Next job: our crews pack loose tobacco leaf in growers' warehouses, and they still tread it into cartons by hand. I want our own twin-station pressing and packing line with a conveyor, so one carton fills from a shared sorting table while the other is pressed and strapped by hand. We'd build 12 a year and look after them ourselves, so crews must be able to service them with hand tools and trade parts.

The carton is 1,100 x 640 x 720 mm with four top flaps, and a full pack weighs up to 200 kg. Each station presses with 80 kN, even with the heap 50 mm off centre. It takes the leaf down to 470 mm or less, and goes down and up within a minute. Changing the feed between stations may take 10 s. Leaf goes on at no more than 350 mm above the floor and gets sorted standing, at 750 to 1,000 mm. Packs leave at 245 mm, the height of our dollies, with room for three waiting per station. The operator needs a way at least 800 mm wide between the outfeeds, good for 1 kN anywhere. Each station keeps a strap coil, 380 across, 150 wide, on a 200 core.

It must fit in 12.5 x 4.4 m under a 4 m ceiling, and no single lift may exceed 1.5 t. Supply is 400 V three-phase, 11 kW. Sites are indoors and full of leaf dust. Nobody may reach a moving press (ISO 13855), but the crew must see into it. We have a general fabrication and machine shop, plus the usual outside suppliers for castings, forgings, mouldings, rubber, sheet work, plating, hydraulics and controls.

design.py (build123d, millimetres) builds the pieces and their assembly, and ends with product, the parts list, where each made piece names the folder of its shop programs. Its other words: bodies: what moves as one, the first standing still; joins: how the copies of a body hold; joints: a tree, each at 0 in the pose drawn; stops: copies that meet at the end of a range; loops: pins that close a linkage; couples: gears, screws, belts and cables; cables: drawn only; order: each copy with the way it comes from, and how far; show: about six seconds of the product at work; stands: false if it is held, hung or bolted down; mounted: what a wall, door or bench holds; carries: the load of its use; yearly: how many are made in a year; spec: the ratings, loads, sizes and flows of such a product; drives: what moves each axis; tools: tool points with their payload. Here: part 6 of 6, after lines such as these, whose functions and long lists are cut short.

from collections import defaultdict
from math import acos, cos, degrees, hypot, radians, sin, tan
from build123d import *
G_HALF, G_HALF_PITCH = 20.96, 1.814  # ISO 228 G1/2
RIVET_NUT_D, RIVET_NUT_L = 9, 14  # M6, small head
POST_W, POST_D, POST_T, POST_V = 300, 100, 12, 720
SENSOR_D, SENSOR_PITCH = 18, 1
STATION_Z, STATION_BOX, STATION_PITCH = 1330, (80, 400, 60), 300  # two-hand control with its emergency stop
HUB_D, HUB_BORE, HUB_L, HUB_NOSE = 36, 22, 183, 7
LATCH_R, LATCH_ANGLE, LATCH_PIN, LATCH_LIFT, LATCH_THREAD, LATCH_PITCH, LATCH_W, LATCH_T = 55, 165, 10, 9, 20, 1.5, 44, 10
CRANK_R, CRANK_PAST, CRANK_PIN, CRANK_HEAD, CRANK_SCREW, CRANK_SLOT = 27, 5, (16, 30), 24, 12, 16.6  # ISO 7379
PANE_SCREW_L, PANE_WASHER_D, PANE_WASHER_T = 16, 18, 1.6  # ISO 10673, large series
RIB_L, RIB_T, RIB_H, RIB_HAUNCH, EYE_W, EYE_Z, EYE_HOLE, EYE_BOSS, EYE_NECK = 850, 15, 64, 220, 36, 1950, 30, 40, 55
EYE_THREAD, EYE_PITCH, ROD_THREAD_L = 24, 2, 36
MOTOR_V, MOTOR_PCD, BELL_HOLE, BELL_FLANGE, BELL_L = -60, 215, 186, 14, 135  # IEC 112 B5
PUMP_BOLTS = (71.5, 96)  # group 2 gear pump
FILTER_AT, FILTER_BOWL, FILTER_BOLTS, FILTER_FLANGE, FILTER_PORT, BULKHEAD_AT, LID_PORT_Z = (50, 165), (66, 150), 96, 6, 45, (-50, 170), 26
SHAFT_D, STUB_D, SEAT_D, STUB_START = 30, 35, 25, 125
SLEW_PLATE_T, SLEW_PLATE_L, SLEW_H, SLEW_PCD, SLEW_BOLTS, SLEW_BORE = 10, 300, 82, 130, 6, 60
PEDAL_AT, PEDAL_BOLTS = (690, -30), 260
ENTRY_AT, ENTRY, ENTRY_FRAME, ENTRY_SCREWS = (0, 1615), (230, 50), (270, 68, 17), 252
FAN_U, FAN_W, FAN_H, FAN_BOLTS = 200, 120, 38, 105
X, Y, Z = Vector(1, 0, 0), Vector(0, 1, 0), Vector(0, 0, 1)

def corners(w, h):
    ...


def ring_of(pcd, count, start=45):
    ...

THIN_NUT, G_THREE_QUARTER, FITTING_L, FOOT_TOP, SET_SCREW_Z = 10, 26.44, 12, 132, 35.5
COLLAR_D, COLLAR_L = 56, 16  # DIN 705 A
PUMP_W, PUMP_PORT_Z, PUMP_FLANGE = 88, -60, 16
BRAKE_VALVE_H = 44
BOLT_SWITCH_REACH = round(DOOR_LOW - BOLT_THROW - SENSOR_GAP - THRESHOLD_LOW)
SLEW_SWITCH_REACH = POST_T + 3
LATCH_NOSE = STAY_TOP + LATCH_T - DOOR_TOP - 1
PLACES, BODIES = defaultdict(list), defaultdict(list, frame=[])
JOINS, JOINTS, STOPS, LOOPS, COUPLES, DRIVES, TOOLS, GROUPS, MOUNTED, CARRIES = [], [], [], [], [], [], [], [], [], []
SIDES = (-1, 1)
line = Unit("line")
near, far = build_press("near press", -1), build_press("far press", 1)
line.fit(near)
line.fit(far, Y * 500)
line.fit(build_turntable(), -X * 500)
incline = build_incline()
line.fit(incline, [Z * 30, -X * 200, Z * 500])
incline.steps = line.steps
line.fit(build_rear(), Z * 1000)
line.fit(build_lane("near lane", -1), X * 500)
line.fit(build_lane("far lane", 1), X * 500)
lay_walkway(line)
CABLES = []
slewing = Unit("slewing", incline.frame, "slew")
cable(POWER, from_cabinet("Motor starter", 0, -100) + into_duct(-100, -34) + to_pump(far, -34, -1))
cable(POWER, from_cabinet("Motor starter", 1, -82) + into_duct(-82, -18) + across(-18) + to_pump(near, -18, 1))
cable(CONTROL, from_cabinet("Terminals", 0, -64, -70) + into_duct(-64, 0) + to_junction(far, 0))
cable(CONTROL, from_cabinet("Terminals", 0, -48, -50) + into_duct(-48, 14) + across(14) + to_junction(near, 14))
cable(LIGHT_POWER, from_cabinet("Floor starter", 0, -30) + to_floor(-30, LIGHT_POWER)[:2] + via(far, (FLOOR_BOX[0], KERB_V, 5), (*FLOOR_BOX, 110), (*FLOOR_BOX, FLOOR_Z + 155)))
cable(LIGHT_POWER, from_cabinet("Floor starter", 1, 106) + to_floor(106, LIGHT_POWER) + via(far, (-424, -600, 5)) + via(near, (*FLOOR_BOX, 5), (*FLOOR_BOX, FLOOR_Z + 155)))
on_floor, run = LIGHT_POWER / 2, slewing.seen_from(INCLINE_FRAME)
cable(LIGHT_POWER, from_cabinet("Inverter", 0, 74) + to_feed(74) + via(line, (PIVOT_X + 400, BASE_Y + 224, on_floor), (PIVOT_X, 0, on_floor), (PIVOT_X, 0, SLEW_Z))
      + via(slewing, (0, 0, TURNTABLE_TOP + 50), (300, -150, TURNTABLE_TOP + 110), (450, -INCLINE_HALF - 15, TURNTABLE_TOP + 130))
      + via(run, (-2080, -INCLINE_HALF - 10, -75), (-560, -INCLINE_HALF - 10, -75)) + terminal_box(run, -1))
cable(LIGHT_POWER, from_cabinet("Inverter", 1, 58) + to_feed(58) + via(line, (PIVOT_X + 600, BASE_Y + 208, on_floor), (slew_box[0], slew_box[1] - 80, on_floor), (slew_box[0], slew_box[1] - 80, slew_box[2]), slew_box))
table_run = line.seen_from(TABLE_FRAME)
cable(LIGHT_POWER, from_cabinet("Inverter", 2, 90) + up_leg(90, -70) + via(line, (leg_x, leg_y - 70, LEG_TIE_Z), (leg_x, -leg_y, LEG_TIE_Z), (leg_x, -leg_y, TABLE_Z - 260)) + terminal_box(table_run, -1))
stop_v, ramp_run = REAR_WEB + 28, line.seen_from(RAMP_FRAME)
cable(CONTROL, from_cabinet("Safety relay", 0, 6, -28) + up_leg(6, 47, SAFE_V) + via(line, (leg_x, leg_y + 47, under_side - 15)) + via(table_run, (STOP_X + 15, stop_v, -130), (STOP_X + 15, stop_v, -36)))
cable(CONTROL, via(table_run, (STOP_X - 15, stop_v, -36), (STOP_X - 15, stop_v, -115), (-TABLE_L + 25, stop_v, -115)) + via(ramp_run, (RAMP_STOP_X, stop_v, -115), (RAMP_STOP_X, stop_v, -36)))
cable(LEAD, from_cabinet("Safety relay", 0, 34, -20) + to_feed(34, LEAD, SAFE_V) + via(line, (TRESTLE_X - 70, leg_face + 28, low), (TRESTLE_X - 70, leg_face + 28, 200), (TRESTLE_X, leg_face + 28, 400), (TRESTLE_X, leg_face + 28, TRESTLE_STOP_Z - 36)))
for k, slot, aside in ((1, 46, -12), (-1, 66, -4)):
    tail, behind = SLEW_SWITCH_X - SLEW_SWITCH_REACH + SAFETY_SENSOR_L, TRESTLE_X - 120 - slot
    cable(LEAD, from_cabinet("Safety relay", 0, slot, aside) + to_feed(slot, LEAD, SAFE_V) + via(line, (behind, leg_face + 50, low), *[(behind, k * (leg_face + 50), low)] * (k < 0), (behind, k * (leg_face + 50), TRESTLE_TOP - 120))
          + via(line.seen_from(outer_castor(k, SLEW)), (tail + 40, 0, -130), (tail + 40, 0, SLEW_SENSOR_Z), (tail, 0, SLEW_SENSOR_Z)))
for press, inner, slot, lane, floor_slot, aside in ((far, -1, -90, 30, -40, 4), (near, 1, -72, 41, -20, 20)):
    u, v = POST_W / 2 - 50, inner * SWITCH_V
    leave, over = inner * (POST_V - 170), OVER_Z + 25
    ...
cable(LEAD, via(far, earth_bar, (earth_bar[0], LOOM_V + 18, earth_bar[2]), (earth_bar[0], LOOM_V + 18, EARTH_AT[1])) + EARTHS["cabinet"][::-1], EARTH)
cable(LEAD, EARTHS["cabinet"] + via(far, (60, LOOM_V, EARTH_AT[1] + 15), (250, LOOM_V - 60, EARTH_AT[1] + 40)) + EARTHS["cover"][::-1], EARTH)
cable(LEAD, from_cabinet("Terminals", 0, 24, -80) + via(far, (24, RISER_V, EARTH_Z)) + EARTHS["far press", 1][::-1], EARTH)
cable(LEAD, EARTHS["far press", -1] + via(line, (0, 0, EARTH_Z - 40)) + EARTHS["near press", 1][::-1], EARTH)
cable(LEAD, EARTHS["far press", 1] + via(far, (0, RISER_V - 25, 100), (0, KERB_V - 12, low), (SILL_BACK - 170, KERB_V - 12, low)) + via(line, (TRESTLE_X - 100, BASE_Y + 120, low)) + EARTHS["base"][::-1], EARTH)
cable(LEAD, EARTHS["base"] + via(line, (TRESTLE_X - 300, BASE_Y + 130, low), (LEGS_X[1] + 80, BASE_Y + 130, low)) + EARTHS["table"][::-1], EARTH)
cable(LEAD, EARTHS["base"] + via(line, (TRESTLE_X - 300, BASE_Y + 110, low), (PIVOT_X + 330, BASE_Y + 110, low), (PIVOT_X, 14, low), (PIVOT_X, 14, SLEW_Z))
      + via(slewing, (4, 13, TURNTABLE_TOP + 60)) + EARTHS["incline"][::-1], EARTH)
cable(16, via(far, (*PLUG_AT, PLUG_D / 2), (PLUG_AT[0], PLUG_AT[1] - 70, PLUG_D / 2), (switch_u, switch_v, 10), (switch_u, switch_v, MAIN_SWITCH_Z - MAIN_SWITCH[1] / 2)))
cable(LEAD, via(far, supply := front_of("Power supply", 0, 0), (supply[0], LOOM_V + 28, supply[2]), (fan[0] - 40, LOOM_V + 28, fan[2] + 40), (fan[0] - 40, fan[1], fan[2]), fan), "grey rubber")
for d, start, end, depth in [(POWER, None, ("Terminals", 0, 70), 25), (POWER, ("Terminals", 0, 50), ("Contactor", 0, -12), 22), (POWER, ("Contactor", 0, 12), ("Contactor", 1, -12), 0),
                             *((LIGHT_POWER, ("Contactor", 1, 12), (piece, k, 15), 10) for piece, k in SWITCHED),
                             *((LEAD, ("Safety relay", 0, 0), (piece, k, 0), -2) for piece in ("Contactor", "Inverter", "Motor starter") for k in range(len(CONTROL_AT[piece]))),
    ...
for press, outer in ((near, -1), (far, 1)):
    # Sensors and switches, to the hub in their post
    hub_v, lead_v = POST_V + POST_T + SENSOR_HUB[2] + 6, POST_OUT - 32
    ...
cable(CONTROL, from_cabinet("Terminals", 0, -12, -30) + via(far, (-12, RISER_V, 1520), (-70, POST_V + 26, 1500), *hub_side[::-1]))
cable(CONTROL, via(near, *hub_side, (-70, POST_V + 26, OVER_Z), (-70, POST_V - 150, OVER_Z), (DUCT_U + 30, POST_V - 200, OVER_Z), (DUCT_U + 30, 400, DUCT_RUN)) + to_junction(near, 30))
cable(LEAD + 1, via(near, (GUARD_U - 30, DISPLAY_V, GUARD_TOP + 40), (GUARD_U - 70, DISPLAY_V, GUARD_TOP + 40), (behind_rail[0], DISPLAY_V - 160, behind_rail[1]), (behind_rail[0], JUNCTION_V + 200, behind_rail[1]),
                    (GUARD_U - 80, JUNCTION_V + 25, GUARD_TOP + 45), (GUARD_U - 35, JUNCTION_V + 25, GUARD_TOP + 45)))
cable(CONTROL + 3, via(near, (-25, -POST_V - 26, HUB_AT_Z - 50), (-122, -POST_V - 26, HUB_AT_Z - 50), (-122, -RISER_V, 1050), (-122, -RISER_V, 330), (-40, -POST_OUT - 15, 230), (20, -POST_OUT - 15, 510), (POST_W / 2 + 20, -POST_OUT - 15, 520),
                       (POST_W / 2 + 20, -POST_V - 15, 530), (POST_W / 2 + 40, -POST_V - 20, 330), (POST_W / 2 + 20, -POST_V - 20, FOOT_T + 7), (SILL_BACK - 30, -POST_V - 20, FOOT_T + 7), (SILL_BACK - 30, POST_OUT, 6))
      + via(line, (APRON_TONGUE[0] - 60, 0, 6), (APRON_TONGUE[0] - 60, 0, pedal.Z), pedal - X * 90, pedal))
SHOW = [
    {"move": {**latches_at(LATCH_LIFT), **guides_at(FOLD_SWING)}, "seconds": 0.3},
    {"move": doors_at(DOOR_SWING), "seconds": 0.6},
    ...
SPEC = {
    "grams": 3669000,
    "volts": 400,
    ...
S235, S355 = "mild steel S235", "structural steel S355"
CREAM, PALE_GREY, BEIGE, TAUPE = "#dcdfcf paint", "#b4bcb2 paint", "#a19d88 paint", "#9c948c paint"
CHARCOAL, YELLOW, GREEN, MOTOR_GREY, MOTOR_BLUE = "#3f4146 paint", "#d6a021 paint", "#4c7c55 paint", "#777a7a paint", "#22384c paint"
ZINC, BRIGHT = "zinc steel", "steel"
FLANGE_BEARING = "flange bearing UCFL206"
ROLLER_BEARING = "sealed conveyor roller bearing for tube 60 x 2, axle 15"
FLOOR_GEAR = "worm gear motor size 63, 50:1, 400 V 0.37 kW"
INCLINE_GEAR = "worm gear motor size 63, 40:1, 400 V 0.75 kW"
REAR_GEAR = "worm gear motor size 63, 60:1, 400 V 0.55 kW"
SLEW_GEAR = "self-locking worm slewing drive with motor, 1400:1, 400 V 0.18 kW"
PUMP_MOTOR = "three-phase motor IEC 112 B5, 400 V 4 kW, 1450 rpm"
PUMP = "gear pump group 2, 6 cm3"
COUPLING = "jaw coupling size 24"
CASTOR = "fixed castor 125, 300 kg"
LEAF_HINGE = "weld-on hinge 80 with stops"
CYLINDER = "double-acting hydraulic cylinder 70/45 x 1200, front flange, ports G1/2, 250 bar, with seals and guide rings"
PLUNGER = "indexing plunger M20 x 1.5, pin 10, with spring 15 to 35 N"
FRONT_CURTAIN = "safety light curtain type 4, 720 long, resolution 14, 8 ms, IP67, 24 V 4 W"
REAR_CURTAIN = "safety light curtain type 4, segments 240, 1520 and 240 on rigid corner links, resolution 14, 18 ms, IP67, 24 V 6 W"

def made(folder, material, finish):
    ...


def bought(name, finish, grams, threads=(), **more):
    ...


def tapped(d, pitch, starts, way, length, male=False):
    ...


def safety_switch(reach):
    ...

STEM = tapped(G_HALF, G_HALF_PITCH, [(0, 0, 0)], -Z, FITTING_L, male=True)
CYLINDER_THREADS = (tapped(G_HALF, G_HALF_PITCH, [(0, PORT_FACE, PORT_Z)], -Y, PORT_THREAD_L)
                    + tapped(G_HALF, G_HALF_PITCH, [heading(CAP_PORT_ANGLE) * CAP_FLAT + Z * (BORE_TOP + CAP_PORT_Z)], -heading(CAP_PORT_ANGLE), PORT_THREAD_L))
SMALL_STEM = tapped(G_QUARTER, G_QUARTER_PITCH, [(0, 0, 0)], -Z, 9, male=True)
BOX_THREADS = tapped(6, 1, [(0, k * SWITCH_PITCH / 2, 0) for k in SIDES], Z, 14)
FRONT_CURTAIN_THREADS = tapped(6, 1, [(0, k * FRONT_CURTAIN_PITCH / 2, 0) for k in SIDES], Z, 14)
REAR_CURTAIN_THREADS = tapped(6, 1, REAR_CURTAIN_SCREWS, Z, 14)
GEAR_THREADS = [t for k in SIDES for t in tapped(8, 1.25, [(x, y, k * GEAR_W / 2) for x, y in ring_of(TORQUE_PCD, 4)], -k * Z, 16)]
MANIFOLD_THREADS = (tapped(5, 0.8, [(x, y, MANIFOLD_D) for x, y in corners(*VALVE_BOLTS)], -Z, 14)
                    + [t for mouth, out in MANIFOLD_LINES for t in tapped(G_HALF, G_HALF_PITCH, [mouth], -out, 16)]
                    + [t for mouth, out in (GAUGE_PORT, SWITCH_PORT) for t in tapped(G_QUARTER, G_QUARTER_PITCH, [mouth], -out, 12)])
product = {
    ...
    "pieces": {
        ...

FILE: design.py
        "Lane comb": made("lane_comb", S235, CREAM),
        "Long curve comb": made("long_curve_comb", S235, CREAM),
        "Short curve comb": made("short_curve_comb", S235, CREAM),
        "Lane tie": made("lane_tie", S235, CREAM),
        "Curve tie": made("curve_tie", S235, CREAM),
        "Tank arm": made("tank_arm", S235, CREAM),
        "Post": made("post", S355, CREAM),
        "Bed beam": made("bed_beam", S355, CREAM),
        "Threshold": made("threshold", S355, CREAM),
        "Threshold beam": made("threshold_beam", S355, CREAM),
        "Crown beam": made("crown_beam", S355, CREAM),
        "Crown pad": made("crown_pad", S355, CREAM),
        "Guard leaf": made("guard_leaf", S355, CREAM),
        "Door sheet": made("door_sheet", S235, PALE_GREY),
        "Short door sheet": made("short_door_sheet", S235, PALE_GREY),
        "Bolt guide": made("bolt_guide", S355, PALE_GREY),
        "Lever stud": made("lever_stud", S355, PALE_GREY),
        "Side guide": made("side_guide", S235, PALE_GREY),
        "Cabinet": made("cabinet", S235, PALE_GREY),
        "Cabinet front": made("cabinet_front", S235, PALE_GREY),
        "Screw pad": made("screw_pad", S235, PALE_GREY),
        "Cabinet cover": made("cabinet_cover", S235, PALE_GREY),
        "Bearing plate": made("bearing_plate", S235, BEIGE),
        "Floor plate": made("floor_plate", S355, BEIGE),
        "Tail plate": made("tail_plate", S235, BEIGE),
        "Knee plate": made("knee_plate", S235, BEIGE),
        "Take-up lug": made("take_up_lug", S235, BEIGE),
        "Tail lug": made("tail_lug", S235, BEIGE),
        "Torque pin": made("torque_pin", S235, BEIGE),
        "Short torque pin": made("short_torque_pin", S235, BEIGE),
        "Incline side": made("incline_side", S235, BEIGE),
        "Table side": made("table_side", S235, BEIGE),
        "Ramp side": made("ramp_side", S235, BEIGE),
        "Incline tie": made("incline_tie", S235, BEIGE),
        "Rear tie": made("rear_tie", S235, BEIGE),
        "Incline bed": made("incline_bed", S235, BEIGE),
        "Table bed": made("table_bed", S235, BEIGE),
        "Ramp bed": made("ramp_bed", S235, BEIGE),
        "Ramp board": made("ramp_board", S235, BEIGE),
        "Table board": made("table_board", S235, BEIGE),
        "Ramp spill strip": made("ramp_spill_strip", S235, BEIGE),
        "Table spill strip": made("table_spill_strip", S235, BEIGE),
        "Hopper rail": made("hopper_rail", S235, BEIGE),
        "Head plate": made("head_plate", S235, BEIGE),
        "Spout": made("spout", S235, BEIGE),
        "Incline nip guard": made("incline_nip_guard", S235, BEIGE),
        "Rear nip guard": made("rear_nip_guard", S235, BEIGE),
        "Chute": made("chute", S235, BEIGE),
        "Chute tie": made("chute_tie", S235, BEIGE),
        "Table leg": made("table_leg", S235, BEIGE),
        "Leg tie": made("leg_tie", S235, BEIGE),
        "Leg plate": made("leg_plate", S235, BEIGE),
        "Base beam": made("base_beam", S235, BEIGE),
        "Base cross beam": made("base_cross_beam", S235, BEIGE),
        "Trestle leg": made("trestle_leg", S235, BEIGE),
        "Trestle beam": made("trestle_beam", S235, BEIGE),
        "Track": made("track", S235, BEIGE),
        "Slew stop": made("slew_stop", S235, BEIGE),
        "Sensor tab": made("sensor_tab", S235, BEIGE),
        "Slew base plate": made("slew_base_plate", S235, BEIGE),
        "Turntable": made("turntable", S235, BEIGE),
        "Slew arm": made("slew_arm", S235, BEIGE),
        "Slew strut": made("slew_strut", S235, BEIGE),
        "Pivot gusset": made("pivot_gusset", S235, BEIGE),
        "Wheel hanger": made("wheel_hanger", S235, BEIGE),
        "Wheel beam": made("wheel_beam", S235, BEIGE),
        "Castor plate": made("castor_plate", S235, BEIGE),
        "Hopper board": made("hopper_board", S355, BEIGE),
        "Far hopper board": made("far_hopper_board", S355, BEIGE),
        "Door bolt": made("door_bolt", S355, ZINC),
        "Bolt lever": made("bolt_lever", S355, ZINC),
        "Skirt": made("skirt", S235, CHARCOAL),
        "Tail skirt": made("tail_skirt", S235, CHARCOAL),
        "Tail wall": made("tail_wall", S235, CHARCOAL),
        "Incline spill strip": made("incline_spill_strip", S235, CHARCOAL),
        "Tail spill strip": made("tail_spill_strip", S235, CHARCOAL),
        "Platen": made("platen", S235, YELLOW),
        "Platen rib": made("platen_rib", S355, YELLOW),
        "Cross rib": made("cross_rib", S355, YELLOW),
        "Rib spacer": made("rib_spacer", S355, YELLOW),
        "Guide arm": made("guide_arm", S355, CREAM),
        "Guide bridge": made("guide_bridge", S355, CREAM),
        "Guide leg": made("guide_leg", S355, CREAM),
        "Guide cap": made("guide_cap", S235, CREAM),
        "Shoe plate": made("shoe_plate", S355, CREAM),
        "Tank body": made("tank_body", S235, GREEN),
        "Tank side": made("tank_side", S235, GREEN),
        "Tank glass side": made("tank_glass_side", S235, GREEN),
        "Tank baffle": made("tank_baffle", S235, GREEN),
        "Tank rim": made("tank_rim", S235, GREEN),
        "Tank lid": made("tank_lid", S235, GREEN),
        "Manifold pad": made("manifold_pad", S235, GREEN),
        "Glass boss": made("glass_boss", S235, GREEN),
        "Walkway": made("walkway", S235, TAUPE),
        "Apron": made("apron", S235, TAUPE),
        "Walkway bearer": made("walkway_bearer", S235, TAUPE),
        "Apron bearer": made("apron_bearer", S235, TAUPE),
        "Apron stringer": made("apron_stringer", S235, TAUPE),
        "Roller tube": made("roller_tube", S235, ZINC),
        "Curve roller tube": made("curve_roller_tube", S235, ZINC),
        "Roller axle": made("roller_axle", S235, ZINC),
        "Curve roller axle": made("curve_roller_axle", S235, ZINC),
        "Return roller tube": made("return_roller_tube", S235, ZINC),
        "Return roller axle": made("return_roller_axle", S235, ZINC),
        "End washer": made("end_washer", S235, ZINC),
        "Torque arm": made("torque_arm", S235, ZINC),
        "Oil pipe": made("oil_pipe", S235, ZINC),
        "Guide bar": made("guide_bar", S235, BRIGHT),
        "Reel axle": made("reel_axle", S235, BRIGHT),
        "Floor drum": made("floor_drum", S235, BRIGHT),
        "Incline drum": made("incline_drum", S235, BRIGHT),
        "Rear drum": made("rear_drum", S235, BRIGHT),
        "Floor drum core": made("floor_drum_core", S355, BRIGHT),
        "Incline drum core": made("incline_drum_core", S355, BRIGHT),
        "Rear drum core": made("rear_drum_core", S355, BRIGHT),
        "Floor drum disc": made("floor_drum_disc", S235, BRIGHT),
        "Drum disc": made("drum_disc", S235, BRIGHT),
        "Idler stub": made("idler_stub", S355, BRIGHT),
        "Drive stub": made("drive_stub", S355, BRIGHT),
        "Hinge pin": made("hinge_pin", "steel C45", BRIGHT),
        "Platen pin": made("platen_pin", "alloy steel 42CrMo4", BRIGHT),
        "Guide shoe": made("guide_shoe", "acetal (POM)", "white plastic"),
        "Tank gasket": made("tank_gasket", "rubber NBR", "black rubber"),
        "Right side guide": made("right_side_guide", S235, PALE_GREY),
        "Side guide rib": made("side_guide_rib", S235, PALE_GREY),
        "Side guide lug": made("side_guide_lug", S235, PALE_GREY),
        "Side guide stop": made("side_guide_stop", S235, CREAM),
        "Rail lug": made("rail_lug", S235, CREAM),
        "Corner sheet": made("corner_sheet", S235, CREAM),
        "Low back sheet": made("low_back_sheet", S235, CREAM),
        "Back sheet": made("back_sheet", S235, CREAM),
        "Rear sill sheet": made("rear_sill_sheet", S235, CREAM),
        "Front sill sheet": made("front_sill_sheet", S235, CREAM),
        "Curtain arm": made("curtain_arm", S235, CREAM),
        "Curtain tab": made("curtain_tab", S235, CREAM),
        "Lower pane": made("lower_pane", "PC", "clear"),
        "Upper pane": made("upper_pane", "PC", "clear"),
        "Window pane": made("window_pane", "PC", "clear"),
        "Weld nut M20": bought("hexagon weld nut M20, plain steel", CREAM, 60, tapped(20, 2.5, [(0, 0, 0)], Z, 18), material=S235),

        "Levelling foot": bought("levelling foot M20, disc 100 with anchor hole", "#55565a paint", 900, tapped(20, 2.5, [(0, 0, 24)], Z, FOOT_TOP - 24, male=True)),
        "Bush": bought("flanged plain bush 20 x 24 x 16, sintered bronze", "bronze", 22, material="phosphor bronze"),
        "Bearing housing": bought(FLANGE_BEARING, "#3c4a56 paint", 660),
        "Bearing ring": bought(FLANGE_BEARING, BRIGHT, 240, tapped(6, 1, [(SHAFT_D / 2, 0, SET_SCREW_Z)], X, 7)),
        "Roller bearing": bought(ROLLER_BEARING, ZINC, 70),
        "Roller bearing ring": bought(ROLLER_BEARING, BRIGHT, 35),
        "Floor gearmotor": bought(FLOOR_GEAR, MOTOR_BLUE, 11500, GEAR_THREADS),
        "Floor gearmotor sleeve": bought(FLOOR_GEAR, BRIGHT, 1600),
        "Incline gearmotor": bought(INCLINE_GEAR, MOTOR_GREY, 15000, GEAR_THREADS),
        "Incline gearmotor sleeve": bought(INCLINE_GEAR, BRIGHT, 1600),
        "Rear gearmotor": bought(REAR_GEAR, MOTOR_BLUE, 13500, GEAR_THREADS),
        "Rear gearmotor sleeve": bought(REAR_GEAR, BRIGHT, 1600),
        "Key": bought("parallel key DIN 6885 A 8 x 7 x 70", BRIGHT, 30),
        "Floor belt": bought("conveyor belt 1100 x 3 with two K10 guides and hinged lacing", "#2f7040 plastic", 7600, material="rubber NBR"),
        "Incline belt": bought("rough-top conveyor belt 650 x 3 with hinged lacing", "black rubber", 15500, material="rubber NBR"),
        "Table belt": bought("rough-top conveyor belt 850 x 3 with hinged lacing", "black rubber", 24500, material="rubber NBR"),
        "Incline lagging": bought("crowned drum lagging 152 x 159, 710 long", "black rubber", 1400, material="rubber NBR"),
        "Rear lagging": bought("crowned drum lagging 152 x 159, 910 long", "black rubber", 1800, material="rubber NBR"),
        "Slew drive": bought(SLEW_GEAR, CHARCOAL, 21000, tapped(12, 1.75, [(x, y, 0) for x, y in ring_of(SLEW_PCD, SLEW_BOLTS, 90)], Z, 20)),
        "Slew ring": bought(SLEW_GEAR, CHARCOAL, 7000, tapped(12, 1.75, [(x, y, SLEW_H) for x, y in ring_of(SLEW_PCD, SLEW_BOLTS, 90)], -Z, 20)),
        "Castor fork": bought(CASTOR, ZINC, 900),
        "Castor wheel": bought(CASTOR, "black plastic", 700, material="TPU"),
        "Pump motor": bought(PUMP_MOTOR, MOTOR_GREY, 22000),
        "Pump motor rotor": bought(PUMP_MOTOR, BRIGHT, 9000),
        "Bell housing": bought("bell housing 250, IEC 112 to pump group 2", "aluminium", 2300, tapped(8, 1.25, [(x, y, -BELL_L) for x, y in corners(*PUMP_BOLTS)], Z, 14)),
        "Motor hub": bought(COUPLING, "aluminium", 180),
        "Spider": bought(COUPLING, "red plastic", 20, material="TPU"),
        "Pump hub": bought(COUPLING, "aluminium", 240),
        "Gear pump": bought(PUMP, "aluminium", 2100, tapped(G_THREE_QUARTER, G_HALF_PITCH, [(PUMP_W / 2, 0, PUMP_PORT_Z)], -X, 16) + tapped(G_HALF, G_HALF_PITCH, [(-PUMP_W / 2, 0, PUMP_PORT_Z)], X, 16)),
        "Pump shaft": bought(PUMP, BRIGHT, 400),
        "Strainer": bought("suction strainer with elbow G3/4, 90 micron", ZINC, 450, tapped(G_THREE_QUARTER, G_HALF_PITCH, [(0, 0, 0)], -Z, FITTING_L, male=True)),
        "Return filter": bought("tank-top return filter G1/2 with screw cap, flange seal and clogging indicator, 25 micron", "aluminium", 600, tapped(G_HALF, G_HALF_PITCH, [(0, FILTER_PORT, LID_PORT_Z)], -Y, 16)),
        "Bulkhead": bought("adjustable bulkhead elbow G1/2 with hose ends DN10, 250 bar", ZINC, 220, STEM),
        "Breather": bought("filler breather G1/2", "black plastic", 60, STEM),
        "Sight glass": bought("oil sight glass G1/2", "aluminium", 20, STEM),
        "Hose nipple": bought("hose end G1/2 DN10, 250 bar", ZINC, 90, STEM),
        "Manifold": bought("subplate ISO 4401-03 with check valve and relief valve 215 bar", "blackened steel", 6200, MANIFOLD_THREADS),
        "Solenoid valve": bought("4/3 solenoid valve ISO 4401-03, tandem centre, 24 V 30 W", "blackened steel", 2000),
        "Gauge": bought("pressure gauge 63, 315 bar, G1/4", "stainless steel", 200, SMALL_STEM),
        "Pressure switch": bought("pressure switch 50 to 250 bar G1/4, 24 V", ZINC, 150, SMALL_STEM),
        "Barrel": bought(CYLINDER, CHARCOAL, 21500, CYLINDER_THREADS, material=S355),
        "Piston rod": bought(CYLINDER, "chrome", 19000, tapped(EYE_THREAD, EYE_PITCH, [(0, 0, 0)], Z, ROD_THREAD_L), material="hardened shaft steel"),
        "Counterbalance valve": bought("direct-acting counterbalance valve G1/2 with free return, banjo mounted, set to 15 bar", ZINC, 550, tapped(G_HALF, G_HALF_PITCH, [(40, 0, BRAKE_VALVE_H / 2)], -X, 16)),
        "Banjo bolt": bought("banjo bolt G1/2 with bonded seals", ZINC, 150, tapped(G_HALF, G_HALF_PITCH, [(0, 0, -BRAKE_VALVE_H)], -Z, FITTING_L, male=True)),
        "Pipe elbow": bought("banjo fitting G1/2 to 12L with cutting ring", ZINC, 190, STEM),
        "Pipe union": bought("hose end 12L DN10 with cutting ring", ZINC, 90),
        "Pipe clip": bought("band clip 80 with pipe saddle 12", CHARCOAL, 90),
        "Rod eye": bought("cylinder rod eye with spherical plain bearing 30, M24 x 2", YELLOW, 1100, tapped(EYE_THREAD, EYE_PITCH, [(0, 0, EYE_NECK)], Z, ROD_THREAD_L - 4, male=True), material=S355),
        "Drain plug": bought("magnetic drain plug G1/2 with seal", ZINC, 60, STEM),
        "Lock washer": bought("wedge-locking washer pair M10", ZINC, 2),
        "Rivet nut M6": bought("knurled rivet nut M6, small head", ZINC, 3, tapped(6, 1, [(0, 0, 0)], Z, RIVET_NUT_L)),
        "Hinge clip": {"bought": "DIN6799 12"},
        "Latch body": bought(PLUNGER, "blackened steel", 70, tapped(LATCH_THREAD, LATCH_PITCH, [(0, 0, 0)], -Z, LATCH_NOSE - LATCH_LIFT, male=True)),
        "Latch pin": bought(PLUNGER, "blackened steel", 50),
        "Bolt handle": bought("fixed handle DIN 39 16, M6", ZINC, 45, tapped(6, 1, [(0, 0, 0)], -Z, 11, male=True)),
        "Crank pin": bought("shoulder screw ISO 7379 16 x 30, M12", "blackened steel", 95, tapped(CRANK_SCREW, 1.75, [(0, 0, 0)], -Z, 18, male=True)),
        "Magnet catch": bought("magnetic catch 40 N", "white plastic", 40),
        "Earth stud": bought("weld-on earthing boss with screw M6", BRIGHT, 45, material=S235),
        "Stop button": bought("emergency stop button in a box, two channels, 24 V", "yellow plastic", 250),
        "Leaf hinge": bought(LEAF_HINGE, CHARCOAL, 180, material=S235),
        "Leaf knuckle": bought(LEAF_HINGE, CHARCOAL, 70, material=S235),
        "Reel collar": bought("set collar DIN 705 A36", "blackened steel", 180, tapped(8, 1.25, [(HUB_D / 2, 0, COLLAR_L / 2)], X, (COLLAR_D - HUB_D) / 2)),
        "Wave washer": bought("wave spring 21 x 28 x 0.3, free height 3, 40 N at 1.5", BRIGHT, 1, material="spring steel"),
        "Strap coil": bought("coil of strap 12 mm, core 200 x 150", "white plastic", 8000, material="PP", prop=True),
        "Sensor": bought("diffuse photoelectric sensor M18, 24 V", "nickel", 60, tapped(SENSOR_D, SENSOR_PITCH, [(0, 0, 0)], -Z, POST_T - 1, male=True)),
        "Bolt switch": safety_switch(BOLT_SWITCH_REACH),
        "Slew switch": safety_switch(SLEW_SWITCH_REACH),
        "Front light curtain sender": bought(f"sender of {FRONT_CURTAIN}", "aluminium", 1300, FRONT_CURTAIN_THREADS),
        "Front light curtain receiver": bought(f"receiver of {FRONT_CURTAIN}", "aluminium", 1300, FRONT_CURTAIN_THREADS),
        "Rear light curtain sender": bought(f"sender of {REAR_CURTAIN}", "aluminium", 3600, REAR_CURTAIN_THREADS),
        "Rear light curtain receiver": bought(f"receiver of {REAR_CURTAIN}", "aluminium", 3600, REAR_CURTAIN_THREADS),
        "Leaf switch": bought("transponder-coded safety switch, range 12, two channels, for series wiring, PL e, 24 V", "grey plastic", 90),
        "Leaf tag": bought("coded transponder tag, passive", "grey plastic", 10),
        "Sensor hub": bought("sensor distribution box, four M12 ports, 24 V", "black plastic", 200),
        "Button box": bought("button box with two buttons, 24 V", "#8a979b plastic", 500, BOX_THREADS),
        "Two-hand station": bought("two-hand control station with emergency stop, two channels, 24 V", "#c9ccc0 plastic", 1300, tapped(6, 1, [(0, k * STATION_PITCH / 2, 0) for k in SIDES], Z, 14)),
        "Jog lever": bought("lever switch, spring centred, 24 V", "black plastic", 300),
        "Junction box": bought("junction box IP55 with terminals", "#9a9888 plastic", 300, BOX_THREADS),
        "Display": bought("operator display IP65, 24 V 5 W", "white plastic", 900, BOX_THREADS),
        "Foot switch": bought("twin foot switch with hoods, 24 V", YELLOW, 4500, tapped(6, 1, [(0, k * PEDAL_BOLTS / 2, 0) for k in SIDES], Z, 14)),
        "DIN rail": bought("top-hat rail 35 x 7.5, 540 long", ZINC, 180),
        "Power supply": bought("power supply 400 V to 24 V 10 A, with rail clip", "aluminium", 1000),
        "Logic relay": bought("programmable logic relay 24 V, 24 inputs, 16 outputs, with rail clip", "grey plastic", 450),
        "Safety relay": bought("configurable safety relay 24 V, 44 inputs, 10 solid-state outputs of 2 A, 8 ms, with rail clip", "yellow plastic", 600),
        "Contactor": bought("contactor 400 V 32 A with mirror contact and 24 V coil, with rail clip", "grey plastic", 600),
        "Inverter": bought("inverter 400 V 0.75 kW with safe torque off, with rail clip", "black plastic", 1200),
        "Floor starter": bought("reversing motor starter 400 V, 1 to 1.6 A, with 24 V coils, with rail clip", "grey plastic", 1100),
        "Motor starter": bought("motor starter 400 V, 6 to 10 A, breaker and contactor with 24 V coil, with rail clip", "grey plastic", 800),
        "Terminals": bought("terminal block 400 V, 32 way, with fuses and earth terminals, with rail clip", "grey plastic", 600),
        "Main switch": bought("enclosed main switch 400 V 40 A, lockable", "#8a979b plastic", 450, BOX_THREADS),
        "Mains plug": bought("mains plug IEC 60309, 400 V 32 A, five poles", "red plastic", 300),
        "Fan": bought("filter fan 120, 24 V 5 W", "black plastic", 350, tapped(5, 0.8, [(x, y, 0) for x, y in corners(FAN_BOLTS, FAN_BOLTS)], Z, FAN_H)),
        "Cable entry": bought("split cable entry frame with 21 grommets and strain relief", "black plastic", 320, tapped(5, 0.8, [(k * ENTRY_SCREWS / 2, 0, 0) for k in SIDES], Z, ENTRY_FRAME[2])),
        "Bolt M6x12": {"bought": "ISO4017 M6x12"},
        "Bolt M8x12": {"bought": "ISO4017 M8x12"},
        "Bolt M5x8": {"bought": "ISO4017 M5x8"},
        "Bolt M8x20": {"bought": "ISO4017 M8x20"},
        "Bolt M8x25": {"bought": "ISO4017 M8x25"},
        "Bolt M10x25": {"bought": "ISO4017 M10x25"},
        "Bolt M12x25": {"bought": "ISO4017 M12x25"},
        "Bolt M12x40": {"bought": "ISO4017 M12x40"},
        "Bolt M12x70": {"bought": "ISO4017 M12x70"},
        "Bolt M12x100": {"bought": "ISO4017 M12x100"},
        "Bolt M14x35": {"bought": "ISO4017 M14x35"},
        "Bolt M20x45": {"bought": "ISO4017 M20x45"},
        "Screw M5x60": {"bought": "ISO4762 M5x60"},
        "Screw M6x25": {"bought": "ISO4762 M6x25"},
        "Screw M5x35": {"bought": "ISO4762 M5x35"},
        "Set screw M6x6": {"bought": "ISO4026 M6x6"},
        "Screw M6x12": {"bought": "ISO4762 M6x12"},
        "Screw M5x12": {"bought": "ISO4762 M5x12"},
        "Set screw M8x10": {"bought": "ISO4026 M8x10"},
        "Screw M8x12": {"bought": "ISO4762 M8x12"},
        "Screw M10x20": {"bought": "ISO4762 M10x20"},
        "Screw M8x30": {"bought": "ISO4762 M8x30"},
        "Screw M8x70": {"bought": "ISO4762 M8x70"},
        "Screw M5x8": {"bought": "ISO7380 M5x8"},
        "Screw M5x10": {"bought": "ISO7380 M5x10"},
        "Screw M6x16": {"bought": "ISO7380 M6x16"},
        "Pane screw": bought("button head screw M6 x 16 with captive washer 18 x 1.6", ZINC, 7, tapped(6, 1, [(0, 0, 0)], -Z, PANE_SCREW_L - PANE_WASHER_T, male=True)),
        "Nut M12": {"bought": "ISO4032 M12"},
        "Nut M14": {"bought": "ISO4032 M14"},
        "Lock nut M20": {"bought": "ISO4035 M20"},
    },
    "bodies": BODIES,
    "joins": JOINS,
    "joints": JOINTS,
    "stops": STOPS,
    "loops": LOOPS,
    "couples": COUPLES,
    "drives": DRIVES,
    "tools": TOOLS,
    "cables": CABLES,
    "order": GROUPS + line.steps,
    "show": SHOW,
    "carries": CARRIES,
    "stands": False,
    "mounted": MOUNTED,  # foot plates and levelling feet
    "spec": SPEC,
}
